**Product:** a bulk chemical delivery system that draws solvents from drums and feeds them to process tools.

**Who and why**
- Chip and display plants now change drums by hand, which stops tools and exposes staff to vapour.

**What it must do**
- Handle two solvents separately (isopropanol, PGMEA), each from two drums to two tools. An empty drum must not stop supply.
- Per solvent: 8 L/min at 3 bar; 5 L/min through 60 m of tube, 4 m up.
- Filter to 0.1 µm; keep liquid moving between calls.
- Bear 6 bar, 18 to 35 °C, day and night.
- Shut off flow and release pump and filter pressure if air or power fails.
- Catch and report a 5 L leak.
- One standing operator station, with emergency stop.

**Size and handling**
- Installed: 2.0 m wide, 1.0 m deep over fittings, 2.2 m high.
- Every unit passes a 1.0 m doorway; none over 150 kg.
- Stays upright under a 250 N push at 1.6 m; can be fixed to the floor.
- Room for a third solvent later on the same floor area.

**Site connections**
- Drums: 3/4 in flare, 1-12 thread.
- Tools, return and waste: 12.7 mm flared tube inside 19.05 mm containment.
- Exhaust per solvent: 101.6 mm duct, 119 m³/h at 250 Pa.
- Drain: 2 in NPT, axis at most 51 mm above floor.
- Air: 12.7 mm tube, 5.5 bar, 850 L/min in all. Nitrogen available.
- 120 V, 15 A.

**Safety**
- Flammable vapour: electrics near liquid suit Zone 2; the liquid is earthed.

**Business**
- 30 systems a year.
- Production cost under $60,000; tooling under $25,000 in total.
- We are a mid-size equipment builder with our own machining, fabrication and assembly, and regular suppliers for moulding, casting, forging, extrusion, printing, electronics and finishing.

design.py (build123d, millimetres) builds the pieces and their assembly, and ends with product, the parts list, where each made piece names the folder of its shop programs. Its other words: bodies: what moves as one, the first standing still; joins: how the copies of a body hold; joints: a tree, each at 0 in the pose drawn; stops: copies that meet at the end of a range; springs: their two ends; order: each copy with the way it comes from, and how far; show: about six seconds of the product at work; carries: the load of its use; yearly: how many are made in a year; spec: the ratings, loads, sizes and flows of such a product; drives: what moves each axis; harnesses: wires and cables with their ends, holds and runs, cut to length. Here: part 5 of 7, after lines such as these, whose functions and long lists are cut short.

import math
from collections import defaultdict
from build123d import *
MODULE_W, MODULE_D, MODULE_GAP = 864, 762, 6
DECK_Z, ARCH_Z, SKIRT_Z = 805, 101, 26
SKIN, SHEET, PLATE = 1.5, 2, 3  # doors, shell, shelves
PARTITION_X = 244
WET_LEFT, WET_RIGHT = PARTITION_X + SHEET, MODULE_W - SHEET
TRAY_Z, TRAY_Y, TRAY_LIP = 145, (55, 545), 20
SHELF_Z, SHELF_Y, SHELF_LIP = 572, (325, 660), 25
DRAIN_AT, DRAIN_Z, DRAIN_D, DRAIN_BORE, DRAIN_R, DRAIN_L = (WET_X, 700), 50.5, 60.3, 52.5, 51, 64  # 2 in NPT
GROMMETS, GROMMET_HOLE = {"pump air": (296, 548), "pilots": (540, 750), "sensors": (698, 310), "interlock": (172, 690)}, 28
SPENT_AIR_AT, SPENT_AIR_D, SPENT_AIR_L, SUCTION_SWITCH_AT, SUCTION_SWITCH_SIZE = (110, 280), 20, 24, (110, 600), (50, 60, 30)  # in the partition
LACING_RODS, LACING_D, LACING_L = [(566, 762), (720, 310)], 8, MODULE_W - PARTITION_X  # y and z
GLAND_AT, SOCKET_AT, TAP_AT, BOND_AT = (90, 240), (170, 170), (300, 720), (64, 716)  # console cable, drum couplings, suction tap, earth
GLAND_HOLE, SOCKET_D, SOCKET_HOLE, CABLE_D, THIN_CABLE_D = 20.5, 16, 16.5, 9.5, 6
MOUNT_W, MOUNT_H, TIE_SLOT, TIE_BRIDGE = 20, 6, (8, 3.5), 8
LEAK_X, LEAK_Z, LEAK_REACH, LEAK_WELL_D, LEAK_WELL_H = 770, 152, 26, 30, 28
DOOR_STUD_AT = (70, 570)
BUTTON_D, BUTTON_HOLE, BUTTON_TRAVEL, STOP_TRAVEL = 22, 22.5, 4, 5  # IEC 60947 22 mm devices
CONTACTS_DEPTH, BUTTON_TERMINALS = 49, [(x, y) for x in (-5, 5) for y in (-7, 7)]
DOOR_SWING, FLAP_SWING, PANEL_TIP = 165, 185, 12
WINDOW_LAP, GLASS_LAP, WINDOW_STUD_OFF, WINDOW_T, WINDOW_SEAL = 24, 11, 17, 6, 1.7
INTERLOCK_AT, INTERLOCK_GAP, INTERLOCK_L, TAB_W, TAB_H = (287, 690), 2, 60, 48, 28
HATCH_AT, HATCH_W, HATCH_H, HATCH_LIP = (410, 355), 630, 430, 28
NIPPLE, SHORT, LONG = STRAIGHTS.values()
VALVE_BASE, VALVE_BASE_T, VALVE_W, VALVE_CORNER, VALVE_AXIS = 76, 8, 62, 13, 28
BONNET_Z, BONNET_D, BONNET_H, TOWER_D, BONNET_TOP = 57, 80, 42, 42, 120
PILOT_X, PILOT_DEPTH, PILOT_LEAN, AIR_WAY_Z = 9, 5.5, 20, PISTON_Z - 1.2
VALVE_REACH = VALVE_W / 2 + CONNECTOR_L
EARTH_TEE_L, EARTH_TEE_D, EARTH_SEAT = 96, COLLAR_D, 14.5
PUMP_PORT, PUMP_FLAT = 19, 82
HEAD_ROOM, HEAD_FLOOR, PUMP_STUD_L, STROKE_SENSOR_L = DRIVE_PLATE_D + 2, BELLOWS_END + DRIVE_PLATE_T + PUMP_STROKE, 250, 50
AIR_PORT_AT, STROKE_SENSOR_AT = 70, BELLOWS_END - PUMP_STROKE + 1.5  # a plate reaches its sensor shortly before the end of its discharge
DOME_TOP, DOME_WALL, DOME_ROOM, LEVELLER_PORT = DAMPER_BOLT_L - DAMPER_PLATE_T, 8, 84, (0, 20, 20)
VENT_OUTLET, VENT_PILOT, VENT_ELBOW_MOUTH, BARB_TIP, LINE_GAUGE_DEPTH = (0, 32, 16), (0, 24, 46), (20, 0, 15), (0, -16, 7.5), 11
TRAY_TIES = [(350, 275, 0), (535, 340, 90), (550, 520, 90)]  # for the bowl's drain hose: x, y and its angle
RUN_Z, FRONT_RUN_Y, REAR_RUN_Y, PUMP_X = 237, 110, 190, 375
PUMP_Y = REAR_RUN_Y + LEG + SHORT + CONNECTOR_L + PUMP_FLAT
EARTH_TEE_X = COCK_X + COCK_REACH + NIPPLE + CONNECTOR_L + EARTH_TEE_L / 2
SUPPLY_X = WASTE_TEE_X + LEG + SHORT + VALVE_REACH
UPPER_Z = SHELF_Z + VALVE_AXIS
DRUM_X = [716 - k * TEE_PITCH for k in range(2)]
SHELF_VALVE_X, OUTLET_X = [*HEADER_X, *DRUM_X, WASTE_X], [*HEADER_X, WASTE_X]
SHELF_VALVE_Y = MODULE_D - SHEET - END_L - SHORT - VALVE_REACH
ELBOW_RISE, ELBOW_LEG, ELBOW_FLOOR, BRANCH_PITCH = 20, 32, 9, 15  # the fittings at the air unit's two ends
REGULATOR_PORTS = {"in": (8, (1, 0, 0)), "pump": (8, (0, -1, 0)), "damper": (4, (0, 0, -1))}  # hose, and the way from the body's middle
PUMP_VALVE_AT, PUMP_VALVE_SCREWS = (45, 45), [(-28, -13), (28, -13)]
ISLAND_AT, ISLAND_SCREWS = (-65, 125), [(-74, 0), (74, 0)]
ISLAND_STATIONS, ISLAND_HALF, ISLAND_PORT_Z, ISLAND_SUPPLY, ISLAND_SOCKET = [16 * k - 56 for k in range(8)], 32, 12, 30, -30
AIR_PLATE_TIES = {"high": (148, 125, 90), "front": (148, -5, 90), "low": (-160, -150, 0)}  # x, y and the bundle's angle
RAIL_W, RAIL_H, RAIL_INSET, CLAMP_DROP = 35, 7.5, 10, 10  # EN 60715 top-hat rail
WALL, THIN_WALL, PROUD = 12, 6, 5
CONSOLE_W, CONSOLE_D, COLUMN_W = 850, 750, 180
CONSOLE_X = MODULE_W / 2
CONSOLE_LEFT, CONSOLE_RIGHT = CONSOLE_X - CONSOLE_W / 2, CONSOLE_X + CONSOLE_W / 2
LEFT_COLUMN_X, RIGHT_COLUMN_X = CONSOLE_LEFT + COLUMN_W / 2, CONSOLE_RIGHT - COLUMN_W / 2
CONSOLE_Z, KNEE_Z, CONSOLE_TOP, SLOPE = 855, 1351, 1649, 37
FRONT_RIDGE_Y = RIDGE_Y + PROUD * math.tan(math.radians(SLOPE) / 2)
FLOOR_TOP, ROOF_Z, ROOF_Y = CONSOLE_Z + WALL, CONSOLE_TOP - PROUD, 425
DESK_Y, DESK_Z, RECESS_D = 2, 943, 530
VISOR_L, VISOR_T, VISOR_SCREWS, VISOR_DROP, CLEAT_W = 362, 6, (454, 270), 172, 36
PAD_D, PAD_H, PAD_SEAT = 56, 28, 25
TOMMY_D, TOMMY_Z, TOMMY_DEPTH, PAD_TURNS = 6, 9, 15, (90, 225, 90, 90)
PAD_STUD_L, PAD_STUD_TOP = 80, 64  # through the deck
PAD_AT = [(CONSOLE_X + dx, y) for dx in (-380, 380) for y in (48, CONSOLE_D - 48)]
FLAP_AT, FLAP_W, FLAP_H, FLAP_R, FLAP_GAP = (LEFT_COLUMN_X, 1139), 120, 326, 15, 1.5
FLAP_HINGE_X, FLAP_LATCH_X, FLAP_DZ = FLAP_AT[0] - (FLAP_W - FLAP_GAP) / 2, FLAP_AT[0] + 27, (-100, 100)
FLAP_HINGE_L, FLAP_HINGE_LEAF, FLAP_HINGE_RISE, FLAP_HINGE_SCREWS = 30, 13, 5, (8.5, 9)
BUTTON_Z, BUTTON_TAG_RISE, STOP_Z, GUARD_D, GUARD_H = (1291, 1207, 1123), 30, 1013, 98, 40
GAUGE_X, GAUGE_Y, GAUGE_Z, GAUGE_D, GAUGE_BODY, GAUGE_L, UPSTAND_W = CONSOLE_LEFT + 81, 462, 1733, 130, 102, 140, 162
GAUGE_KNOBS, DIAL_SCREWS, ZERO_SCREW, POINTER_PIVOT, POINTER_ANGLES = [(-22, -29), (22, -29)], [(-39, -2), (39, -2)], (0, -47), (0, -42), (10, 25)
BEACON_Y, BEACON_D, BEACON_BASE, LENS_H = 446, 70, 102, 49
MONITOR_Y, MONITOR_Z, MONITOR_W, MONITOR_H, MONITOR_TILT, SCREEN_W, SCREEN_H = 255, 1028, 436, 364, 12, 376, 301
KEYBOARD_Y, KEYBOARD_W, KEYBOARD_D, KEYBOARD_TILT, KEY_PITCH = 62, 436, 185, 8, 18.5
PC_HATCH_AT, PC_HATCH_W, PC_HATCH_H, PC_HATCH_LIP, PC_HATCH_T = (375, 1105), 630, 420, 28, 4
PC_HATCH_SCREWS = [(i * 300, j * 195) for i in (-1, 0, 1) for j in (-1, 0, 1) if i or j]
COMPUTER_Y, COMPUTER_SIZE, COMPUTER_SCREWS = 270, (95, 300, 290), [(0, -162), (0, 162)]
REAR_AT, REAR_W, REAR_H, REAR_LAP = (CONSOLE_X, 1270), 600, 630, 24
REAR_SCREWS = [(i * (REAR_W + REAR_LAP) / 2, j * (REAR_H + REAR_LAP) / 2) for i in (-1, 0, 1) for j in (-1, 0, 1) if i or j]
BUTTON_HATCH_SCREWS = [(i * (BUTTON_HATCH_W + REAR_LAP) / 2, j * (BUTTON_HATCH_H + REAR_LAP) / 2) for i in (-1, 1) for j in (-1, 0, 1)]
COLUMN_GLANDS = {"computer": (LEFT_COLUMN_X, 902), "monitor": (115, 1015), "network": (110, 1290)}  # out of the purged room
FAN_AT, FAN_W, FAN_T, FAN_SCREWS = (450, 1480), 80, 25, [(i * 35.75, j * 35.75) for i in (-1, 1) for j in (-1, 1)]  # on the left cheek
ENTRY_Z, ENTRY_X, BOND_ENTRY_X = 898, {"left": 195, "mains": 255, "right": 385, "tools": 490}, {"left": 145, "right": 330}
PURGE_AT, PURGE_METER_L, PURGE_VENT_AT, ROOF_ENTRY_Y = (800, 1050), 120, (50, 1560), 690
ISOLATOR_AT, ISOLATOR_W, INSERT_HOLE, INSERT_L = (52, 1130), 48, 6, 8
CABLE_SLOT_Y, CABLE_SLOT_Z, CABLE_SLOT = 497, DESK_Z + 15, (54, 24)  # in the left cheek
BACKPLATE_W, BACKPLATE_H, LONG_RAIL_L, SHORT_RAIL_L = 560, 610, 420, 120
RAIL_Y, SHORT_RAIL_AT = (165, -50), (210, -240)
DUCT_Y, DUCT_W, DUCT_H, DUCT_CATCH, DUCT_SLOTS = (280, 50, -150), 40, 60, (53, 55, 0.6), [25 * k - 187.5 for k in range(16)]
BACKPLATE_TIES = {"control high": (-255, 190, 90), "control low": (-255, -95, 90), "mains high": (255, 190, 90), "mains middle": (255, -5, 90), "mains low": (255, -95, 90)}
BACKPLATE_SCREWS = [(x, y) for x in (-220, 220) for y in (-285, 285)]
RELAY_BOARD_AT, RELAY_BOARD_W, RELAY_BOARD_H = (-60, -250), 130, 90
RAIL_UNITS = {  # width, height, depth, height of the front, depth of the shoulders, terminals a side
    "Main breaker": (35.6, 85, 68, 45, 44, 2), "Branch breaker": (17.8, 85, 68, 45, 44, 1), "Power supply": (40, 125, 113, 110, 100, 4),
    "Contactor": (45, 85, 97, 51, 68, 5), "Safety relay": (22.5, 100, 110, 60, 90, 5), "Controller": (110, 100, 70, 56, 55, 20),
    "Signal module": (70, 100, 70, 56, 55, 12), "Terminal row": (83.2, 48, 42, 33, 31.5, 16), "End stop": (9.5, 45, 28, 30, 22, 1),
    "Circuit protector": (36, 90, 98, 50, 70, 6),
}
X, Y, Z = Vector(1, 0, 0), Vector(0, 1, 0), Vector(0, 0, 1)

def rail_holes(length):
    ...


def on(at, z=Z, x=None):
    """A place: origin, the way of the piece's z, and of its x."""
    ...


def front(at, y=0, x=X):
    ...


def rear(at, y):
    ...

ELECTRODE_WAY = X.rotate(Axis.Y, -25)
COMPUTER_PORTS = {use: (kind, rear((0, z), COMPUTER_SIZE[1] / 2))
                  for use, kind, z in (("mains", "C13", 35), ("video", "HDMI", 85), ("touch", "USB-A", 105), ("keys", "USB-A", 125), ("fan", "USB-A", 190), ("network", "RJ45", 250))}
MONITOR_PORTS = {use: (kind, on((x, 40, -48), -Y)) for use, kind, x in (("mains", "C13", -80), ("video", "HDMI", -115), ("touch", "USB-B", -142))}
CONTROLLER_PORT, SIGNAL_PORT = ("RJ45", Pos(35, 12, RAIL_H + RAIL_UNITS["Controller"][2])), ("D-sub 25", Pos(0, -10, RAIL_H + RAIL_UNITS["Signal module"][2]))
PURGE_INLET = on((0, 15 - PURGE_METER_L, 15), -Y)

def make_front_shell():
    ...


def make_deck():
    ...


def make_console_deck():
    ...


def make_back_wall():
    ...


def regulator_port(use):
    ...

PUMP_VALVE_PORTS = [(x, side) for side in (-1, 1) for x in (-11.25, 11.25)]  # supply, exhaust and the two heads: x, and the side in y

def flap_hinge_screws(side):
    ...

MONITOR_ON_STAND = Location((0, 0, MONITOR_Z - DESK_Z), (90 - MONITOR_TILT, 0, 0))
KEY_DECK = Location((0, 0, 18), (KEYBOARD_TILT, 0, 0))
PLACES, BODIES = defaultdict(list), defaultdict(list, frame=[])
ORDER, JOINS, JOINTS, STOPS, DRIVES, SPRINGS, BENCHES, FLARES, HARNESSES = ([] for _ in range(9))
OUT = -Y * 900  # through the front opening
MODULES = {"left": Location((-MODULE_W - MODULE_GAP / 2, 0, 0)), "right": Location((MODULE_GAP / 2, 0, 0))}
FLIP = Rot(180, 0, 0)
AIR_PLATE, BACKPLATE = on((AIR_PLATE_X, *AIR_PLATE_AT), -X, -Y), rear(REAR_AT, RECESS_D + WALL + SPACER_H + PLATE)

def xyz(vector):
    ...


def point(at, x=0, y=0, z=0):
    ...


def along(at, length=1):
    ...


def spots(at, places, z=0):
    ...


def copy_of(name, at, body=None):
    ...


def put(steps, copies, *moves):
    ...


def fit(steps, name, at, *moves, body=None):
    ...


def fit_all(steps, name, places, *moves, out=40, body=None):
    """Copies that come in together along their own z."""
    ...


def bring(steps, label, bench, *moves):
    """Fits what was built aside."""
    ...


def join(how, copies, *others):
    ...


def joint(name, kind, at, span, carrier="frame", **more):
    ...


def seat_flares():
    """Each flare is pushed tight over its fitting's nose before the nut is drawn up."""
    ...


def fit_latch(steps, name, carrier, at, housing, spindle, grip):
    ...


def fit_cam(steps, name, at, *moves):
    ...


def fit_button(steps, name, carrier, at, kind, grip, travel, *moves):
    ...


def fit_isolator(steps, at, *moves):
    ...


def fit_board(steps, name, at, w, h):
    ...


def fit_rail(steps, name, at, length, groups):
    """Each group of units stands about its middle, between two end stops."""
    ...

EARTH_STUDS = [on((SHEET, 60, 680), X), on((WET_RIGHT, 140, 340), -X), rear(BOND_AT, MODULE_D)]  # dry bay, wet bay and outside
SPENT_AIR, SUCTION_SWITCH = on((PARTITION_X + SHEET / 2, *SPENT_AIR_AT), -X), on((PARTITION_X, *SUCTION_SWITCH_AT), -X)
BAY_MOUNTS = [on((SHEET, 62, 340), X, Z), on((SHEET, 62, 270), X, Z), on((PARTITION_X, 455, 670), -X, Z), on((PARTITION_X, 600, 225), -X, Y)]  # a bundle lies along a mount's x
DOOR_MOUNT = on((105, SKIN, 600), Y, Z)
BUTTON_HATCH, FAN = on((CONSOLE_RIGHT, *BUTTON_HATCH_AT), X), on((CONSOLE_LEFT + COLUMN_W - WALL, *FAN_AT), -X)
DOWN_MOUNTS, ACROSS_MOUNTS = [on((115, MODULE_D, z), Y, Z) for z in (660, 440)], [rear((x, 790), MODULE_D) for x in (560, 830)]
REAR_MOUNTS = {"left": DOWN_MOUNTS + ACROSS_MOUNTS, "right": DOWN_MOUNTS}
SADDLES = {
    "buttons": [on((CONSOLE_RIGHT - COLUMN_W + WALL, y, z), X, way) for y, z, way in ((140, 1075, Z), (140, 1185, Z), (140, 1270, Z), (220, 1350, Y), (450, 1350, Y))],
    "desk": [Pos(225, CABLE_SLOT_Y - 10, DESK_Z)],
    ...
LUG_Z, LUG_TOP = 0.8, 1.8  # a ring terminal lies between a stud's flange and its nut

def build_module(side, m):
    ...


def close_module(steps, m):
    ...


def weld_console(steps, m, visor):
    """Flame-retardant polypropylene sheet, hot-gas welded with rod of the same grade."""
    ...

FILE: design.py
def build_console(m):
    visor = m * Location((CONSOLE_X, FRONT_RIDGE_Y, ROOF_Z), (SLOPE, 0, 0)) * Pos(0, -VISOR_DROP, 0)
    desk = weld_console(steps := [], m, visor)
    from_behind, by_hatch = (-X * 150, Y * 400), (Y * 70, X * 150)
    for at, turn in zip(spots(m, PAD_AT, DECK_Z), PAD_TURNS):
        fit(bench := [], "Console pad", at * Rot(0, 0, turn))
        fit_all(bench, "Pad stud", [at * Pos(0, 0, PAD_STUD_TOP)], out=60)
        fit_all(bench, "Lock nut", [at * Pos(0, 0, PAD_SEAT)], out=60)
        bring(steps, "console foot", bench, -Z * 60)

    column = [m * front((RIGHT_COLUMN_X, z), PROUD) for z in (*BUTTON_Z, STOP_Z)]
    for name, kind, at in zip(("silence button", "on button", "off button"), ("Black button", "Lit button", "Black button"), column):
        fit_button(steps, name, "frame", at, kind, THIN_WALL, BUTTON_TRAVEL, *by_hatch)
    join("weld", fit_all(steps, "Button tag", [at * Pos(0, BUTTON_TAG_RISE) for at in column[:3]]), last("Right column front"))
    fit_all(steps, "Stop guard", column[3:])
    fit_button(steps, "emergency off", "frame", column[3] * Pos(0, 0, 1.5), "Stop button", THIN_WALL + 1.5, STOP_TRAVEL, *by_hatch)

    beacon = m * Pos(RIGHT_COLUMN_X, BEACON_Y, ROOF_Z)
    tiers = ["Blue lens", "Green lens", "Amber lens", "Red lens", "Tower cap"]
    put(steps, [copy_of("Tower base", beacon), *(copy_of(name, beacon * Pos(0, 0, BEACON_BASE + k * LENS_H)) for k, name in enumerate(tiers))], Z * 200)
    fit_all(steps, "Ring nut", [beacon * Pos(0, 0, -WALL) * FLIP], Y * 150, *from_behind, out=150)
    gauge = m * front((GAUGE_X, GAUGE_Z), GAUGE_Y)
    parts = {"case": [gauge], "dial": [gauge], "glass": [gauge], "pointer": [gauge * Pos(*POINTER_PIVOT) * Rot(0, 0, angle) for angle in POINTER_ANGLES],
             "knob": spots(gauge, GAUGE_KNOBS, 15), "lamp": [gauge * Pos(0, 40, 15)], "screw": [*spots(gauge, DIAL_SCREWS, 4), gauge * Pos(*ZERO_SCREW, 15)]}
    put(steps, [copy_of(f"Gauge {part}", at) for part, places in parts.items() for at in places], -Y * 500)
    fit_all(steps, "Gauge ring", [gauge * Pos(0, 0, -WALL) * FLIP], out=320)
    gland = m * Pos(GAUGE_X, ROOF_ENTRY_Y, ROOF_Z)
    fit_all(steps, "Small gland", [gland], out=200)
    fit_all(steps, "Gland nut", [gland * Pos(0, 0, -WALL) * FLIP], X * 150, Y * 200, out=150)
    for name, entries in (("Cable gland", ENTRY_X), ("Small gland", BOND_ENTRY_X)):
        fit_all(steps, name, [m * rear((x, ENTRY_Z), CONSOLE_D) for x in entries.values()])
        fit_all(steps, "Gland nut", [m * front((x, ENTRY_Z), CONSOLE_D - WALL) for x in entries.values()], Vector(50, 0, 150), Y * 200)
    join("press", fit_all(steps, "Cover insert", spots(m * rear(REAR_AT, CONSOLE_D), REAR_SCREWS)), last("Console back"))
    join("press", fit_all(steps, "Cover insert", spots(m * BUTTON_HATCH, BUTTON_HATCH_SCREWS)), last("Console right side"))
    for x, z in COLUMN_GLANDS.values():
        fit_all(steps, "Small gland", [m * rear((x, z), RECESS_D + WALL)], Vector(100, 0, 100), Y * 200)
        fit_all(steps, "Gland nut", [m * front((x, z), RECESS_D)], Z * (PC_HATCH_AT[1] - z), -X * 200)
    fan = m * FAN
    fit_all(steps, "Fan", [fan], -Z * 300, -X * 200)
    fit_all(steps, "Fan screw", spots(fan, FAN_SCREWS, FAN_T), -Z * 300, -X * 200)
    fit_isolator(steps, m * rear(ISOLATOR_AT, CONSOLE_D), X * 150, Y * 300)
    meter = m * rear(PURGE_AT, CONSOLE_D)
    fit_all(steps, "Purge meter", [meter])
    fit_all(steps, "Air fitting", [meter * PURGE_INLET])
    fit_all(steps, "Vent plug", [m * rear(PURGE_VENT_AT, CONSOLE_D)])

    plate = m * BACKPLATE
    fit(bench := [], "Backplate", plate)
    fit_board(bench, "Relay board", plate * Pos(*RELAY_BOARD_AT), RELAY_BOARD_W, RELAY_BOARD_H)
    fit_rail(bench, "Short rail", plate * Pos(*SHORT_RAIL_AT), SHORT_RAIL_L, {0: ["Terminal row"]})
    rows = ({-120: ["Safety relay", "Contactor"], 107: ["Circuit protector", "Power supply", "Branch breaker", "Branch breaker", "Main breaker"]},
            {0: ["Terminal row", "Controller", "Signal module", "Signal module"]})
    for y, groups in zip(RAIL_Y, rows):
        fit_rail(bench, "Long rail", plate * Pos(0, y), LONG_RAIL_L, groups)
    for y in DUCT_Y:
        fit_all(bench, "Wire duct", [plate * Pos(0, y)], out=140)
        fit_all(bench, "Sheet screw", spots(plate * Pos(0, y), rail_holes(LONG_RAIL_L), 2), out=140)
    bring(steps, "backplate", bench, Y * 300)
    fit_all(steps, "Base screw", spots(plate, BACKPLATE_SCREWS), out=300)

    name = "console door"
    fit(bench := [], "Console door", m * front(FLAP_AT, PROUD), body=name)
    latches = {f"console latch {k + 1}": m * front((FLAP_LATCH_X, FLAP_AT[1] + dz), PROUD) for k, dz in enumerate(FLAP_DZ)}
    for latch, at in latches.items():
        fit_latch(bench, latch, name, at, "Knob housing", "Knob spindle", WALL)
    for dz in FLAP_DZ:
        at = m * front((FLAP_HINGE_X, FLAP_AT[1] + dz), PROUD)
        put(bench, [copy_of("Small frame leaf", at), copy_of("Small door leaf", at, name)], -Y * 50)
    fit_all(bench, "Hinge screw", [m * rear(at, PROUD + WALL) for at in flap_hinge_screws(1)], body=name)
    bring(steps, "console door", bench, -Y * 100)
    fit_all(steps, "Hinge screw", [m * rear(at, PROUD + WALL) for at in flap_hinge_screws(-1)], -X * 100, out=120)
    for latch, at in latches.items():
        fit_cam(steps, latch, at, Y * 120, -X * 200)
    joint(name, "hinge", m * on((FLAP_HINGE_X, PROUD - FLAP_HINGE_RISE, FLAP_AT[1]), -Z), [0, FLAP_SWING], after=dict.fromkeys(latches, 90), holds_by="hand")

    computer = m * Pos(LEFT_COLUMN_X, COMPUTER_Y, FLOOR_TOP)
    fit(steps, "Computer", computer, Z * 80, -X * 200)
    fit_all(steps, "Base screw", spots(computer, COMPUTER_SCREWS, PLATE), -X * 200, out=100)
    stand = m * Pos(CONSOLE_X, MONITOR_Y, DESK_Z)
    put(steps, [join("rests", copy_of("Monitor stand", stand), desk), *(copy_of(f"Monitor {part}", stand * MONITOR_ON_STAND) for part in ("case", "screen"))], -Y * 600)
    keyboard = m * Pos(CONSOLE_X, KEYBOARD_Y, DESK_Z)
    put(steps, [join("rests", copy_of("Keyboard", keyboard), desk), copy_of("Keyboard bar", keyboard * KEY_DECK)], -Y * 400)
    fit_all(steps, "Visor", [visor], out=300)
    fit_all(steps, "Visor screw", [visor * at for at in GridLocations(*VISOR_SCREWS, 2, 2)], out=300)
    return steps


def close_console(steps, m):
    """The console is bolted to its module and wired, then its covers go on."""
    for x, y in PAD_AT:
        way_out = (-X * 30, -OUT) if x > PARTITION_X else (-Z * 300, Y * (HATCH_AT[0] - y), -X * 150)
        fit_all(steps, "Deck nut", [m * Pos(x, y, DECK_Z - SHEET) * FLIP], *way_out, out=55)
    close_module(steps, m)
    for side, mounts in REAR_MOUNTS.items():
        join("glue", fit_all(steps, "Tie mount", [MODULES[side] * at for at in mounts]), f"Back wall-{list(MODULES).index(side) + 1}")
    cover = m * rear(REAR_AT, CONSOLE_D)
    wire_console(m, *fit_all(steps, "Rear gasket", [cover]))
    for k, duct in enumerate(PLACES["Wire duct"]):
        join("snap", fit_all(steps, "Duct cover", [duct], out=300), f"Wire duct-{k + 1}")
    fit_all(steps, "Rear cover", [cover * Pos(0, 0, WINDOW_SEAL)])
    fit_all(steps, "Cover screw", spots(cover, REAR_SCREWS, WINDOW_SEAL + THIN_WALL))
    fit_all(steps, "Button gasket", [cover := m * BUTTON_HATCH])
    fit_all(steps, "Button cover", [cover * Pos(0, 0, WINDOW_SEAL)])
    fit_all(steps, "Cover screw", spots(cover, BUTTON_HATCH_SCREWS, WINDOW_SEAL + THIN_WALL))
    hatch = m * on((CONSOLE_LEFT + PC_HATCH_T, *PC_HATCH_AT), -X, -Y)
    fit_all(steps, "Computer hatch", [hatch])
    fit_all(steps, "Hatch screw", spots(hatch, PC_HATCH_SCREWS, PC_HATCH_T))


# Wiring and hoses
# 120 V 15 A: facility cable 3 x 2.5, terminals X1, lockable isolator, main breaker; one 4 A breaker feeds the 24 V supply, one the cords of computer and monitor.
# 24 V 5 A: rail supply, then a protector with four 2 A channels: terminals X2 (2 to 8 bridged for plus; 11 to 16 bridged for minus and earthed to the rail), each signal module, and the contactor.
# 24 V for the valves, 0.5 A a module: one pole of the contactor each. The safety relay drops it; the on button resets that.
# Air 5.5 bar: 1/2 in bulkhead, lockable valve, filter-regulator, 8 mm hoses to the pilot island and the pump regulator.
# Air 0.5 to 5 bar, which sets the delivery pressure: pump regulator, throttle and pump valve; a 4 mm hose to the damper's levelling valve.
# Nitrogen 5 L/min: flow meter low on the console's back, across the electronics room, out by the vent plug.
# Computer: cooled by room air, in by the floor's slots and out by the fan behind the visor.
# Exhaust 119 m3/h a module: panel slots, plenum, collar. The slots take 8 to 13 Pa; each module's suction switch (J12) stops it under 5 Pa, and the gauge shows the left one's.
# Pump: pump valve (J3), reversed by two stroke sensors (J4, J5). Without current it vents both heads; the spent air goes into the exhausted wet bay.
# Seven liquid valves and the filter's vent valve: pilot island (J2), 4 mm hoses. Without current the seven shut, and the vent valve lets the pressure off to the waste line.
# Panel interlock (J9), suction switch (J12) and leak sensor (J6, on while dry): each holds one of three relays in series in the return of all coils, and tells the controller.
# Drum sensors (J7, J8), drum button and its lamp (J10), coupling sensors (J11).
# These plugs are on a module's junction board, whose J1 reaches its signal module by a 24-core cable.
# Emergency off: two channels of the safety relay. Off button: that relay's supply. Silence button and exhaust gauge: controller inputs.
# Each button, the gauge and the tower has a sheathed cable of its own; X2.1, X2.9 and X2.10 pass on the signals of the off and on buttons.
# Light tower and sounder: five controller outputs. Tools: four requests and four ready contacts, by the relay board and a 16-core cable.

def last(name, back=0):
    return f"{name}-{len(PLACES[name]) - back}"


def nearest(name, at):
    return f"{name}-{1 + min(range(len(PLACES[name])), key=lambda k: (PLACES[name][k].position - at.position).length)}"


def place_of(copy):
    name, number = copy.rsplit("-", 1)
    return PLACES[name][int(number) - 1]


def sideways(at):
    return point(at, x=1) - at.position


def end(copy, by, at, **more):
    """A plug or terminal that comes out along the z of its place."""
    return {"on": copy, "by": by, "at": xyz(at.position), "out": xyz(along(at)), "row": xyz(sideways(at)), **more}


def near_end(name, by, at, **more):
    return end(nearest(name, at), by, at, **more)


def plug(copy, port, **more):
    kind, mouth = port
    return end(copy, kind, place_of(copy) * mouth, **more)


def terminals(copy, way, numbers):
    """The upper (way 1) or lower terminals of a rail unit, counted from its left."""
    at, (w, h, *_, shoulder, ways) = place_of(copy), RAIL_UNITS[copy.rsplit("-", 1)[0]]
    xs, y, z = {str(k): w * ((k - 0.5) / ways - 0.5) for k in numbers}, way * h / 2, RAIL_H + shoulder - CLAMP_DROP
    return end(copy, "ferrule", at * on((sum(xs.values()) / len(xs), y, z), Y * way), pins={k: xyz(point(at, x, y, z)) for k, x in xs.items()})


def lug(stud, way):
    return {"on": nearest("Earth stud", stud), "by": "ring M6", "at": xyz(point(stud, z=LUG_Z)), "out": xyz(way), "row": xyz(along(stud))}


def tie(copy, at, rise):
    """A bundle that runs along the x of its place, its middle so far above it."""
    return {"tie": copy, "at": xyz(point(at, z=rise)), "along": xyz(sideways(at))}


def mount_tie(name, at, d):
    return tie(nearest(name, at), at, MOUNT_H + d / 2 + 0.3)


def plate_tie(copy, plate, bridge, d):
    x, y, angle = bridge
    return tie(copy, plate * Pos(x, y) * Rot(0, 0, angle), d / 2 + 0.3)


def gland_hold(name, at):
    return {"by": nearest(name, at), "at": xyz(point(at, z=4)), "along": xyz(along(at))}


def breakout(at, way):
    return {"at": xyz(at), "along": xyz(way)}


def cable(kind, d, start, finish, *cores, **more):
    return {"kind": kind, "d": d, "from": start, "to": finish, **({"cores": [list(core) for core in cores]} if cores else {}), **more}


def straight(nets, amps):
    """Cores that join like pins."""
    return [(net, str(k + 1), str(k + 1), COLOURS[k], amps) for k, net in enumerate(nets)]


def harness(name, after, ends, holds, runs, cables=(), wires=()):
    HARNESSES.append({"name": name, "after": after, "ends": ends, "holds": holds, "runs": runs, "cables": list(cables), "wires": list(wires)})


PILOTS, PUMP_COILS = ["TOOL1", "TOOL2", "RETURN", "DRUM1", "DRUM2", "WASTE", "SUPPLY", "VENT"], ["PUMP1", "PUMP2"]
SENSORS = ["STROKE1", "STROKE2", "LEAK", "EMPTY1", "EMPTY2"]
TOOLS = range(1, 5)
RELAY_PLUGS = {"J1": ["+24V", "GND", *(f"READY{n}" for n in TOOLS), *(f"REQUEST{n}" for n in TOOLS)],
               "J2": [net for n in TOOLS for net in ("+24F", f"CALL{n}", f"COM{n}", f"NO{n}")]}
MODULE_OUTPUTS, MODULE_INPUTS = [*PILOTS, *PUMP_COILS, "LAMP"], [*SENSORS, "PANEL", "BUTTON", "COUPLED1", "COUPLED2", "SUCTION"]
JUNCTION_PLUGS = {  # the nets on each connector, from pin 1 on
    "J1": ["+24V", "GND", *MODULE_OUTPUTS, *MODULE_INPUTS],
    "J2": [*PILOTS, "COILS"],
    "J3": [*PUMP_COILS, "COILS"],
    **{f"J{k}": ["+24F", "GND", net] for k, net in enumerate(SENSORS, 4)},
    "J9": ["+24F", "PANEL", "GND", "GUARD"],
    "J10": ["+24F", "BUTTON", "LAMP", "GND"],
    "J11": ["+24F", "COUPLED1", "GND", "COUPLED2"],
    "J12": ["+24F", "GND", "SUCTION"],
}
COLOURS = ["white", "brown", "green", "yellow", "grey", "pink", "blue", "red", "black", "violet", "grey-pink", "red-blue", "white-green", "brown-green",
           "white-yellow", "yellow-brown", "white-grey", "grey-brown", "white-pink", "pink-brown", "white-blue", "brown-blue", "white-red"]  # DIN 47100
CONTROL_CABLES = {"2x0.25": 4, "4x0.14": 4, "4x0.25": 4.5, "6x0.25": 5.5, "10x0.14": 5.5, "3x0.5": THIN_CABLE_D}  # across the jacket
MAINS_COLOURS, SENSOR_COLOURS = ("black", "white", "green-yellow"), ("brown", "blue", "black")
SENSOR_PINS = "134"  # plus, minus and make output of an M8 or M12 plug, IEC 60947-5-2


def control_cable(start, finish, nets, pins, mm2, start_pins=None):
    """From pin 1 onward at its start, unless others are named, to the given pins."""
    kind, start_pins = f"{len(nets)}x{mm2}", start_pins or [str(k + 1) for k in range(len(nets))]
    return cable(f"{kind} cable", CONTROL_CABLES[kind], start, finish, *((*core, 0.1) for core in zip(nets, start_pins, pins, COLOURS)))


def button_end(copy, count):
    """The push-in terminals at the back of a button, two to a block."""
    at = place_of(copy) * Pos(0, 0, -CONTACTS_DEPTH)
    return end(copy, "ferrule", at * FLIP, pins={str(k + 1): xyz(point(at, *pin)) for k, pin in enumerate(BUTTON_TERMINALS[:count])})


def isolator_end(way):
    """The upper (way 1) or lower terminals of its two poles."""
    at = place_of("Isolator contacts-1") * on((0, 19 * way, -41), Y * way)
    return end("Isolator contacts-1", "ferrule", at, pins={str(k + 1): xyz(point(at, x)) for k, x in enumerate((-5, 5))})


def wire_module(side, m):
    plate, after, name = m * AIR_PLATE, last("Panel gasket"), side.capitalize()
    island, valve, pump = plate * Pos(*ISLAND_AT), plate * Pos(*PUMP_VALVE_AT), m * Pos(PUMP_X, PUMP_Y, RUN_Z)

    def p(x, y, z):
        return xyz(point(m, x, y, z))

    def through(grommet, reach=14):
        """From the dry bay to the wet bay."""
        return [p(x, *GROMMETS[grommet]) for x in (PARTITION_X - reach, WET_LEFT + reach)]

    def board(ref):
        return {"board": last("Junction board"), "ref": ref, "fitted_in_place": True, "keyed": "coding pins"}

    def bridge(which, d):
        return plate_tie(last("Air plate"), plate, AIR_PLATE_TIES[which], d)

    def laced(rod, x, way, d):
        return tie(last("Lacing rod", 1 - rod), m * on((x, *LACING_RODS[rod]), way), (LACING_D + d) / 2 + 0.3)

    def sensor_cable(ref, sensor):
        pins = SENSOR_PINS if sensor.startswith("STROKE") else "132"  # the others come with their leads
        return cable("3x0.14 cable", 3.5, ref, sensor, *((*core, 0.02) for core in zip(JUNCTION_PLUGS[ref], "123", pins, SENSOR_COLOURS)))

    def port(piece, at, way):
        return plug(last(piece), ("fitting", on(at, way)))

    branch = [port("Air branch", (ELBOW_LEG, y, ELBOW_RISE), X) for y in (BRANCH_PITCH / 2, -BRANCH_PITCH / 2)]
    regulator = {use: plug(last("Pump regulator"), ("fitting", regulator_port(use))) for use in REGULATOR_PORTS}
    spent = near_end("Air fitting", "fitting", valve * on((PUMP_VALVE_PORTS[1][0], -37.5, 11), -Y))
    heads = [near_end("Air elbow", "fitting", valve * Pos(x, 32.5, 35)) for x, _ in PUMP_VALVE_PORTS[2:]]
    harness(f"{name} island air", after, {"a": branch[0], "b": port("Pilot island", (ISLAND_SUPPLY, -ISLAND_HALF, ISLAND_PORT_Z), -Y)},
            {}, [["a", 455, p(175, 320, 620), p(155, 345, 460), p(180, 352, 395), "b"]], [cable("PU hose 8x6", 8, "a", "b")])
    harness(f"{name} regulator air", after, {"a": branch[1], "b": regulator["in"]}, {}, [["a", 185, p(180, 265, 615), "b"]], [cable("PU hose 8x6", 8, "a", "b")])
    harness(f"{name} pump valve air", after, {"a": regulator["pump"], "b": port("Pump throttle", (24, 0, 15), X)},
            {}, [["a", 270, p(90, 270, 420), "b"]], [cable("PU hose 8x6", 8, "a", "b")])
    harness(f"{name} spent air", after, {"a": spent, "b": near_end("Air elbow", "fitting", m * SPENT_AIR * on((24, 0, SPENT_AIR_L / 2 + 15), X))},
            {}, [["a", 175, "b"]], [cable("white PFA hose 8x6", 8, "a", "b")])

    elbows = [near_end("Air elbow", "fitting", pump * Pos(x, -PUMP_FLAT - 15, 24)) for x in (-AIR_PORT_AT, AIR_PORT_AT)]
    loop = p(135, 283, 490), p(155, 293, 535)  # wide, as PFA kinks under a radius of 40
    harness(f"{name} pump air", after, {"a": heads[0], "b": heads[1], "head1": elbows[0], "head2": elbows[1]},
            {"dry": breakout(p(200, *GROMMETS["pump air"]), X), "wet": breakout(p(310, 305, 450), Z)},
            [["a", 195, *loop, "dry"], ["b", 200, *loop, "dry"], ["dry", 180, *through("pump air", 6), "wet"], ["wet", 200, "head1"], ["wet", 250, "head2"]],
            [cable("white PFA hose 8x6", 8, "a", "head1"), cable("white PFA hose 8x6", 8, "b", "head2")])

    tops = [(x, SHELF_VALVE_Y + (PILOT_X if x in DRUM_X else -PILOT_X), SHELF_Z) for x in SHELF_VALVE_X] + [(SUPPLY_X - PILOT_X, REAR_RUN_Y, RUN_Z - VALVE_AXIS)]
    ends = {net: near_end("Pilot fitting", "fitting", m * Pos(x, y, z + BONNET_TOP + 11)) for net, (x, y, z) in zip(PILOTS, tops)}
    ends |= {f"port{k}": end(last("Pilot island"), "fitting", island * on((x, ISLAND_HALF, ISLAND_PORT_Z), Y)) for k, x in enumerate(ISLAND_STATIONS)}
    ends |= {"VENT": port("Vent valve", VENT_PILOT, Y), "regulator": regulator["damper"], "damper": port("Levelling valve", LEVELLER_PORT, Y)}
    holds = {f"rod{k}": laced(0, x, -Z, d) for k, (x, d) in enumerate(((350, 14.5), (455, 12), (555, 10), (660, 8), (755, 4)))}
    holds |= {"fan": breakout(p(217, 395, 590), Z), "wall": mount_tie("Tie mount", m * BAY_MOUNTS[2], 14.5)}
    harness(f"{name} pilot air", after, ends, holds,
            [*([f"port{k}", length, "fan"] for k, length in enumerate((100, 90, 85, 85, 85, 90, 100, 115))), ["regulator", 250, p(130, 375, 555), p(190, 393, 550), "fan"],
             ["rod0", 390, p(385, 520, 745), p(345, 320, 690), "VENT"], ["rod1", 195, p(505, 520, 755), "damper"],
             ["fan", 110, "wall"], {"via": ["wall", 285, p(200, 500, 742), *through("pilots"), "rod0"], "cover": "ties"},
             ["rod0", 110, "rod1", 105, "rod2", 110, "rod3", 100, "rod4", 95, "WASTE"],
             ["rod0", 185, p(385, 595, 752), p(345, 618, 752), "TOOL1"], ["rod0", 95, "TOOL2"], ["rod1", 100, "RETURN"], ["rod2", 105, "DRUM2"], ["rod3", 105, "DRUM1"],
             ["rod2", 640, p(600, 520, 745), p(620, 330, 620), p(640, 250, 480), "SUPPLY"]],
            [cable("white PFA hose 4x2.5", 4, *pair) for pair in (*((f"port{k}", net) for k, net in enumerate(PILOTS)), ("regulator", "damper"))])

    harness(f"{name} filter vent", after, {"filter": port("Vent valve", VENT_OUTLET, Y), "waste": port("Vent elbow", VENT_ELBOW_MOUTH, X)},
            {f"rod{k}": laced(0, x, Z, 6) for k, x in enumerate((410, 600, 790))},
            [["filter", 410, p(345, 450, 730), p(365, 545, 772), "rod0", 200, "rod1", 200, "rod2", 195, "waste"]], [cable("white PFA hose 6x4", 6, "filter", "waste")])
    drain = {"by": "open", "at": p(DRAIN_AT[0], DRAIN_AT[1] + DRAIN_R + DRAIN_L + 60, DRAIN_Z - 15), "out": xyz(-Y)}  # it goes on into the facility's drain
    harness(f"{name} filter drain", after, {"bowl": port("Bleed valve", BARB_TIP, -Y), "drain": drain},
            {f"tray{k}": plate_tie(last("Pump tray"), m * Pos(0, 0, TRAY_Z), at, 6) for k, at in enumerate(TRAY_TIES)},
            [["bowl", 210, p(285, 270, 220), "tray0", 230, p(490, 278, 149), "tray1", 190, "tray2", 425, p(553, 660, 146), p(554, 698, 105), p(554, 715, 62), p(554, 760, 40), "drain"]],
            [cable("white PFA hose 6x4", 6, "bowl", "drain")])

    refs = dict(zip(SENSORS, ("J4", "J5", "J6", "J7", "J8")))
    ends = {ref: board(ref) for ref in refs.values()}
    ends |= {net: near_end("Proximity sensor", "M8 3", pump * on((x, HEAD_ROOM / 2 + STROKE_SENSOR_L, 0), Y), keyed="marker sleeves") for net, x in zip(SENSORS, (-STROKE_SENSOR_AT, STROKE_SENSOR_AT))}
    ends |= {net: near_end("Drum sensor", "lead", m * on((x + 15, SHELF_VALVE_Y + VALVE_REACH + SHORT / 2, UPPER_Z + 20), X)) for net, x in zip(SENSORS[3:], DRUM_X)}
    ends["LEAK"] = near_end("Leak sensor", "lead", m * Pos(LEAK_X, MODULE_D - SHEET - LEAK_REACH, LEAK_Z + PLATE + 20))
    holds = {f"rod{k}": laced(1, x, -Y, d) for k, (x, d) in enumerate(((330, 12), (425, 9), (650, 8), (725, 7)))}
    holds |= {"low": bridge("low", 10), "rear": mount_tie("Tie mount", m * BAY_MOUNTS[3], 10)}
    holds["wall"] = {"by": last("Sensor grommet"), "at": p(PARTITION_X + SHEET / 2, *GROMMETS["sensors"]), "along": xyz(X)}
    harness(f"{name} sensors", after, ends, holds | {"fan": breakout(p(165, 425, 195), Y)},
            [["J4", 70, "fan"], ["J5", 90, "fan"], ["J6", 110, "fan"], ["J7", 130, "fan"], ["J8", 150, "fan"],
             ["fan", 90, "low", 130, "rear"], {"via": ["rear", 185, p(195, 680, 280), "wall", 87, "rod0"], "cover": "ties"},
             ["rod0", 100, "rod1", 235, "rod2", 80, "rod3", 365, p(762, 710, 560), "EMPTY1"],
             ["rod0", 220, p(360, 665, 290), "STROKE1"], ["rod1", 215, "STROKE2"], ["rod3", 165, "LEAK"], ["rod2", 365, p(662, 710, 560), "EMPTY2"]],
            [sensor_cable(ref, net) for net, ref in refs.items()])

    ends = {ref: board(ref) for ref in ("J3", "J9", "J12")}
    ends |= {"PANEL": plug(last("Interlock sensor"), ("M12 4", Pos(0, 0, INTERLOCK_L))), "coil": end(last("Pump valve"), "lead", valve * on((62, 42, 11), Y)),
             "SUCTION": plug(last("Suction switch"), ("lead", on((0, SUCTION_SWITCH_SIZE[1] / 2, SUCTION_SWITCH_SIZE[2] / 2), Y)))}
    harness(f"{name} interlocks and pump valve", after, ends, {"high": bridge("high", 6.5), "front": bridge("front", 8.5), "fan": breakout(p(160, 262, 300), Y)},
            [["J9", 85, "fan"], ["J3", 110, "fan"], ["J12", 130, "fan"], ["fan", 140, "front", 135, "high", 345, p(215, 172, 660), *through("interlock"), "PANEL"],
             ["front", 190, p(205, 175, 450), p(210, 195, 475), "coil"], ["high", 120, "SUCTION"]],
            [control_cable("J9", "PANEL", JUNCTION_PLUGS["J9"], "1234", 0.14), sensor_cable("J12", "SUCTION"), cable("3x0.25 cable", 4.3, "J3", "coil", *straight(JUNCTION_PLUGS["J3"], 0.13))])
    harness(f"{name} island", after, {"J2": board("J2"), "island": end(last("Pilot island"), "M12 12", island * on((ISLAND_SOCKET, -ISLAND_HALF, ISLAND_PORT_Z), -Y))},
            {}, [["J2", 145, "island"]],
            [cable("12x0.14 cable", 6, "J2", "island", *straight(JUNCTION_PLUGS["J2"], 0.3))])
    harness(f"{name} drum couplings", after, {"J11": board("J11"), "socket": near_end("Coupling socket", "lead", m * front(SOCKET_AT, MODULE_D - 12))}, {},
            [["J11", 390, p(150, 480, 180), "socket"]],
            [cable("4x0.14 cable", 4, "J11", "socket", *straight(JUNCTION_PLUGS["J11"], 0.03))])

    harness(f"{name} door button", after, {"J10": board("J10"), "button": button_end(last("Blue button contacts"), 4)},
            {which: mount_tie("Tie mount", m * at, 4) for which, at in (("high", BAY_MOUNTS[0]), ("low", BAY_MOUNTS[1]), ("door", DOOR_MOUNT))},
            [["J10", 345, p(60, 130, 220), "low", 71, "high", 335, p(70, 55, 470), "door", 130, "button"]],
            [control_cable("J10", "button", JUNCTION_PLUGS["J10"], "1234", 0.14)])
    harness(f"{name} door earth", after, {"door": lug(m * rear(DOOR_STUD_AT, SKIN), Z), "wall": lug(m * EARTH_STUDS[0], -Z)}, {},
            [["door", 195, p(70, 45, 620), "wall"]], wires=[["PE", "door.1", "wall.1", "2.5 mm2 green-yellow flex"]])
    electrode = m * Pos(EARTH_TEE_X, FRONT_RUN_Y, RUN_Z + EARTH_SEAT + 15) * on(ELECTRODE_WAY * 52, ELECTRODE_WAY, Y)
    harness(f"{name} liquid earth", after, {"tee": near_end("Earthing gland", "lead", electrode), "wall": lug(m * EARTH_STUDS[1], -Z)}, {},
            [["tee", 170, p(800, 135, 302), "wall"]], wires=[["PE", "tee.1", "wall.1", "2.5 mm2 green-yellow PTFE"]])

def wire_console(m, after):
    plate = m * BACKPLATE

    def p(x, y, z):
        return xyz(point(m, x, y, z))

    def bridges(kind, d):
        return {name.split()[1]: plate_tie("Backplate-1", plate, at, d) for name, at in BACKPLATE_TIES.items() if name.startswith(kind)}

    def saddles(use, d):
        return {f"{use.split()[-1]}{k}": mount_tie("Tie saddle", m * at, d) for k, at in enumerate(SADDLES[use])}

    def entry(name, x):
        return gland_hold(name, m * rear((x, ENTRY_Z), CONSOLE_D))

    def column(use):
        return {"gland": gland_hold("Small gland", m * rear(COLUMN_GLANDS[use], RECESS_D + WALL))}

    def outside(x):
        return {"by": "open", "at": p(x, CONSOLE_D + 100, ENTRY_Z), "out": xyz(-Y)}

    def station(duct, x):
        return breakout(point(plate, x, DUCT_Y[duct], DUCT_H / 2), X)

    def ducted(duct, *via):
        return {"via": list(via), "in": f"Wire duct-{duct + 1}"}

    def drop(duct, start, length, finish):
        """Along a duct, and out by the slot nearest to the terminals."""
        x, y, z = (plate.inverse() * Pos(*ends[finish]["at"])).position if "at" in ends[finish] else (*RELAY_BOARD_AT, DUCT_H)
        slot, way = min(DUCT_SLOTS, key=lambda slot: abs(slot - x)), math.copysign(1, y - DUCT_Y[duct])
        return [start, length, xyz(point(plate, slot, DUCT_Y[duct] + way * DUCT_W / 2, min(z, DUCT_H - 14))), finish]

    def cord(start, finish, pins, amps):
        return cable("black 3x0.75 cable", 6, start, finish, *((*core, amps * (core[0] != "PE")) for core in zip(("L2", "N", "PE"), map(str, pins), "123", MAINS_COLOURS)))

    harness("Mains cable", after, {"X1": terminals("Terminal row-1", -1, (3, 4, 5)), "facility": outside(ENTRY_X["mains"])}, {"gland": entry("Cable gland", ENTRY_X["mains"])},
            [["X1", 225, "gland", 99, "facility"]],
            [cable("3x2.5 cable", CABLE_D, "facility", "X1", *zip(("L0", "N0", "PE"), "123", "345", MAINS_COLOURS, (15, 15, 0)))])

    ends = {"inlet": terminals("Terminal row-1", 1, (3, 4, 5)), "cords": terminals("Terminal row-1", 1, range(11, 15)), "supply": terminals("Power supply-1", 1, (1, 2, 3))}
    ends |= {"main in": terminals("Main breaker-1", 1, (1, 2)), "main out": terminals("Main breaker-1", -1, (1, 2))}
    ends |= {f"isolator {side}": isolator_end(way) for side, way in (("in", -1), ("out", 1))}
    ends |= {f"F{n} {side}": terminals(f"Branch breaker-{n}", way, [1]) for n in (1, 2) for side, way in (("in", -1), ("out", 1))}
    harness("Mains wiring", after, ends, bridges("mains", 11) | {"top": station(0, 200), "second": station(1, 200)},
            [["isolator in", 290, p(75, 680, 1065), p(150, 600, 1100), "low"], ["isolator out", 255, p(75, 680, 1195), "middle"],
             ["inlet", 160, "low"], ["cords", 130, "low"], ["low", 91, "middle", 90, "second"], {"via": ["middle", 205, "high"], "cover": "ties"}, ["high", 120, "top"],
             drop(0, "top", 100, "main in"), drop(0, "top", 125, "F2 out"), drop(0, "top", 150, "F1 out"), drop(0, "top", 190, "supply"),
             drop(1, "second", 100, "main out"), drop(1, "second", 125, "F2 in"), drop(1, "second", 150, "F1 in")],
            wires=[["L0", "inlet.3", "isolator in.1", "2.5 mm2 black", 8], ["N0", "inlet.4", "isolator in.2", "2.5 mm2 white", 8],
                   ["LQ", "isolator out.1", "main in.1", "2.5 mm2 black", 8], ["NQ", "isolator out.2", "main in.2", "2.5 mm2 white", 8], ["PE", "inlet.5", "supply.3", "2.5 mm2 green-yellow"],
                   ["L", "main out.1", "F2 in.1", "2.5 mm2 black", 4], ["L", "main out.1", "F1 in.1", "2.5 mm2 black", 4], ["N", "main out.2", "cords.12", "2.5 mm2 white", 8],
                   ["L1", "F1 out.1", "supply.1", "1.5 mm2 black", 1.2], ["N", "cords.13", "supply.2", "1.5 mm2 white", 1.2],  # X1.12 and X1.13 are bridged
                   ["L2", "F2 out.1", "cords.11", "1.5 mm2 black", 1.3], ["L2", "F2 out.1", "cords.14", "1.5 mm2 black", 0.3]])

    harness("Computer cord", after, {"X1": terminals("Terminal row-1", -1, (10, 11, 12)), "computer": plug("Computer-1", COMPUTER_PORTS["mains"])}, column("computer"),
            [["X1", 215, p(150, 605, 905), "gland", 85, "computer"]], [cord("X1", "computer", (11, 12, 10), 1.3)])
    harness("Monitor cord", after, {"X1": terminals("Terminal row-1", -1, (13, 14, 15)), "monitor": plug("Monitor case-1", MONITOR_PORTS["mains"])}, column("monitor"),
            [["X1", 205, p(160, 600, 950), p(120, 605, 985), "gland", 510, p(125, 500, 975), p(181, CABLE_SLOT_Y + 16, CABLE_SLOT_Z), p(300, 505, 950), p(350, 420, 975), "monitor"]],
            [cord("X1", "monitor", (14, 13, 15), 0.3)])
    ends = {use: plug("Computer-1", COMPUTER_PORTS[use], keyed="either socket serves") for use in ("video", "touch", "keys")}
    ends |= {"picture": plug("Monitor case-1", MONITOR_PORTS["video"]), "screen": plug("Monitor case-1", MONITOR_PORTS["touch"])}
    ends["keyboard"] = plug("Keyboard-1", ("lead", rear((-175, 8), KEYBOARD_D)))
    harness("Desk cables", after, ends, saddles("desk", 10) | {"slot": breakout(p(165, CABLE_SLOT_Y - 8, CABLE_SLOT_Z), X)},
            [["picture", 270, p(315, 410, 975), "desk0"], ["screen", 260, p(285, 420, 950), "desk0"], ["keyboard", 270, p(262, 430, 947), "desk0"], ["desk0", 61, "slot"],
             ["slot", 90, "video"], ["slot", 95, "touch"], ["slot", 105, "keys"]],
            [cable("black HDMI cable", 5.5, "video", "picture"), cable("black USB cable", 4, "touch", "screen", amps=0.1), cable("black USB cable", 3.5, "keys", "keyboard", amps=0.1)])
    harness("Network cable", after, {"controller": plug("Controller-1", CONTROLLER_PORT), "computer": plug("Computer-1", COMPUTER_PORTS["network"], fitted_in_place=True)}, column("network"),
            [["controller", 445, p(360, 700, 1275), p(170, 660, 1285), "gland", 225, p(104, 485, 1200), "computer"]], [cable("Cat6 cable", 5.5, "controller", "computer")])
    harness("Fan cable", after, {"fan": plug("Fan-1", ("lead", on((0, FAN_W / 2, FAN_T / 2), Y))), "computer": plug("Computer-1", COMPUTER_PORTS["fan"], keyed="either socket serves")},
            saddles("fan", 3.5), [["fan", 102, "fan0", 142, "fan1", 185, p(140, 480, 1090), "computer"]], [cable("black USB cable", 3.5, "computer", "fan", amps=0.2)])

    ends = {"supply": terminals("Power supply-1", -1, (1, 3, 4)), "protector": terminals("Circuit protector-1", -1, range(1, 7)),  # plus, minus and four channels
            "plus": terminals("Terminal row-2", 1, range(1, 8)), "minus": terminals("Terminal row-2", 1, range(9, 17)),
            "low plus": terminals("Terminal row-2", -1, [5]), "low minus": terminals("Terminal row-2", -1, [15]),
            "logic": terminals("Controller-1", 1, (1, 2, 3)), "outputs": terminals("Controller-1", -1, (1, 2)),
            "right": terminals("Signal module-1", 1, (1, 2, 3)), "left": terminals("Signal module-2", 1, (1, 2, 3)),
            "contactor top": terminals("Contactor-1", 1, range(1, 6)), "contactor": terminals("Contactor-1", -1, range(1, 6)),  # three poles, break contact, coil
            "safety top": terminals("Safety relay-1", 1, range(1, 6)), "stop in": terminals("Safety relay-1", -1, range(1, 5)),  # supply, output and reset; two channels
            "off in": terminals("Terminal row-2", -1, (1, 2)), "on in": terminals("Terminal row-2", -1, range(8, 12)),
            "silence in": terminals("Controller-1", 1, (8, 9)), "gauge in": terminals("Controller-1", 1, (12, 13, 14)), "tower in": terminals("Controller-1", -1, range(4, 10)),
            "tower": plug("Tower base-1", ("lead", on(-Z * 22, -Z)), pitch=1.8), "gauge": plug("Gauge case-1", ("M12 4", on((0, -20, -GAUGE_L), -Z)), fitted_in_place=True)}
    field = {"stop": ("S11", "S12", "S21", "S22"), "off": ("ALIVE", "+24V"), "on": ("+24V", "RESET", "RUNNING", "GND"), "silence": ("+24S", "SILENCE"),
             "tower": ("GND", "RED", "AMBER", "GREEN", "BLUE", "HORN"), "gauge": ("+24S", "GND", "EXHAUST")}  # the nets on each device, from pin 1 on
    for name, copy in (("silence", "Black button contacts-1"), ("on", "Lit button contacts-1"), ("off", "Black button contacts-2"), ("stop", "Stop button contacts-1")):
        ends[name] = button_end(copy, len(field[name]))
    holds = bridges("control", 13) | saddles("buttons", 9) | saddles("gauge cable", THIN_CABLE_D) | {"roof": gland_hold("Small gland", m * Pos(GAUGE_X, ROOF_ENTRY_Y, ROOF_Z))}
    holds |= {"a": station(0, -180), "b1": station(1, -180), "b2": station(1, -85), "b3": station(1, 10), "c": station(2, -190), "entry": station(1, -240)}
    feeds = [("+24P", "supply.1", "protector.1", 3), ("GND", "supply.3", "minus.11", 3), ("GND", "supply.4", "protector.2", 0.1),
             ("+24V", "protector.3", "plus.2", 1.2), ("+24V", "plus.3", "logic.1", 0.5), ("GND", "minus.12", "logic.2", 0.5),
             ("+24A", "protector.4", "right.1", 0.4), ("GND", "minus.13", "right.2", 0.9), ("+24B", "protector.5", "left.1", 0.4), ("GND", "minus.14", "left.2", 0.9),
             ("+24K", "protector.6", "contactor top.1", 1.2), ("+24R", "contactor.1", "right.3", 0.5), ("+24L", "contactor.2", "left.3", 0.5),  # a comb bridges the three poles' feeds
             ("+24V", "low plus.5", "outputs.1", 0.3), ("GND", "low minus.15", "outputs.2", 0.3)]
    signals = [("ALIVE", "plus.1", "safety top.1"), ("GND", "minus.15", "safety top.2"), ("+24K", "contactor top.3", "safety top.3"), ("COIL", "safety top.4", "contactor top.5"),
               ("GND", "minus.16", "contactor.5"), ("RESET", "minus.9", "contactor.4"), ("S34", "contactor top.4", "safety top.5"),
               ("RUNNING", "contactor.3", "minus.10"), ("RUNNING", "contactor.3", "logic.3")]
    harness("Control wiring", after, ends, holds,
            [["a", 135, "high"], {"via": ["high", 160, "entry"], "cover": "ties"}, ["entry", 160, "low", 110, "c"], ["entry", 60, "b1"], ducted(1, "b1", 95, "b2", 95, "b3"),
             drop(0, "a", 120, "safety top"), drop(0, "a", 135, "contactor top"),
             drop(1, "b1", 120, "stop in"), drop(1, "b1", 135, "contactor"), drop(1, "b1", 110, "plus"), drop(1, "b1", 130, "minus"),
             drop(1, "b2", 60, "logic"), drop(1, "b2", 90, "silence in"), drop(1, "b2", 110, "gauge in"), drop(1, "b3", 70, "right"), drop(1, "b3", 145, "left"), drop(1, "b3", 155, "supply"),
             drop(1, "b3", 120, "protector"),
             drop(2, "c", 95, "off in"), drop(2, "c", 120, "low plus"), drop(2, "c", 145, "on in"), drop(2, "c", 170, "low minus"), drop(2, "c", 145, "outputs"), drop(2, "c", 170, "tower in"),
             ["stop", 145, "buttons0"], ["off", 140, "buttons1"], ["on", 145, "buttons2"], ["silence", 195, "buttons3"], ["buttons0", 115, "buttons1", 90, "buttons2", 130, "buttons3"],
             {"via": ["buttons3", 240, "buttons4", 200, p(728, 545, 1345), p(710, 585, 1325), "entry"], "cover": "ties"},
             ["tower", 260, p(750, 500, 1560), p(725, 575, 1515), "high"],
             ["gauge", 92, "roof", 235, p(150, 690, 1575), "cable0", 290, "cable1", 320, p(690, 590, 1530), "high"]],
            [control_cable(name, f"{name} in", nets, ends[f"{name} in"]["pins"], *((0.5, SENSOR_PINS) if name == "gauge" else (0.25,))) for name, nets in field.items()],
            [*([net, a, b, "0.75 mm2 blue", amps] for net, a, b, amps in feeds), *([*signal, "0.75 mm2 blue", 0.2] for signal in signals)])

    relays = terminals("Controller-1", -1, range(11, 21))
    harness("Relay cable", after, {"J1": {"board": "Relay board-1", "ref": "J1", "fitted_in_place": True}, "controller": relays}, {},
            [["J1", 150, *(xyz(point(plate, DUCT_SLOTS[7], DUCT_Y[2] + way * DUCT_W / 2, DUCT_H - 14)) for way in (-1, 1)), "controller"]],
            [control_cable("J1", "controller", RELAY_PLUGS["J1"], relays["pins"], 0.14)])

    harness("Tool cable", after, {"J2": {"board": "Relay board-1", "ref": "J2", "fitted_in_place": True}, "tools": outside(ENTRY_X["tools"])},
            {"gland": entry("Cable gland", ENTRY_X["tools"])}, [["J2", 205, "gland", 99, "tools"]],
            [cable("16x0.34 cable", CABLE_D, "J2", "tools", *straight(RELAY_PLUGS["J2"], 0.2))])
    harness("Gauge hose", after, {"gauge": plug("Gauge case-1", ("fitting", on((0, 20, -GAUGE_L), -Z))), "tap": plug("Suction tap-1", ("fitting", Pos(0, 0, 14)))}, saddles("gauge hose", 6),
            [["gauge", 315, p(85, 740, 1720), "hose0", 222, "hose1", 222, "hose2", 162, "hose3", 440, p(130, 762, 835), p(240, 800, 790), p(290, 835, 740), "tap"]], [cable("PU hose 6x4", 6, "gauge", "tap")])

    def module_cable(side, signal_module, earth, mounts, runs):
        at = MODULES[side]
        ends = {"signals": plug(signal_module, SIGNAL_PORT, exit=xyz(-Z), fitted_in_place=True, keyed="marker sleeves"),
                "X1": terminals("Terminal row-1", -1, [earth]),
                "J1": {"board": nearest("Junction board", at * AIR_PLATE), "ref": "J1", "fitted_in_place": True}, "stud": lug(at * EARTH_STUDS[2], -Z)}
        holds = {"console": entry("Cable gland", ENTRY_X[side]), "bond": entry("Small gland", BOND_ENTRY_X[side]),
                 "module": gland_hold("Cable gland", at * rear(GLAND_AT, MODULE_D))}
        holds |= {f"tie{k}": mount_tie("Tie mount", mount, 13) for k, mount in enumerate([*mounts, *(at * mount for mount in DOWN_MOUNTS)])}
        harness(f"{side.capitalize()} console cable", after, ends, holds, runs,
                [cable("24x0.25 cable", CABLE_D, "signals", "J1", *straight(JUNCTION_PLUGS["J1"], 0.6)), cable("1x4 cable", THIN_CABLE_D, "X1", "stud", ("PE", str(earth), "1", "green-yellow", 0))])

    def into_module(side, top, bottom):
        at = MODULES[side]
        return [top, 230, bottom, 270, xyz(point(at, 95, 835, 290)), "module", 470, xyz(point(at, 95, 470, 245)), "J1"]

    module_cable("left", "Signal module-2", 16, [],
                 [["signals", 385, p(215, 665, 1000), "console", 325, p(175, 835, 820), "tie0"], ["X1", 230, p(165, 640, 925), "bond", 300, p(135, 825, 830), "tie0"],
                  ["tie0", 185, p(85, 785, 610), "stud"], into_module("left", "tie0", "tie1")])
    module_cable("right", "Signal module-1", 1, [m * at for at in ACROSS_MOUNTS],
                 [["signals", 365, p(385, 665, 980), "console", 305, p(430, 835, 830), "tie0"], ["X1", 245, p(300, 640, 915), "bond", 355, p(380, 830, 810), "tie0"],
                  ["tie0", 280, "tie1", 240, "tie2", 185, p(955, 785, 610), "stud"], into_module("right", "tie2", "tie3")])


for module_side, module_place in MODULES.items():
    bring(ORDER, "pump module", build_module(module_side, module_place), *([X * 100] if ORDER else []))
seat_flares()
bring(ORDER, "console", build_console(MODULES["left"]), Z * 100)
close_console(ORDER, MODULES["left"])


def placed(name, piece):
    return [at * piece for at in PLACES[name]]


if __name__ == "__main__":
    assembly = Compound(children=[
        *placed("Front shell", make_front_shell()),  # Front shell
        *placed("Deck", make_deck()),  # Deck
        *placed("Console deck", make_console_deck()),  # Console deck
        *placed("Back wall", make_back_wall()),  # Back wall
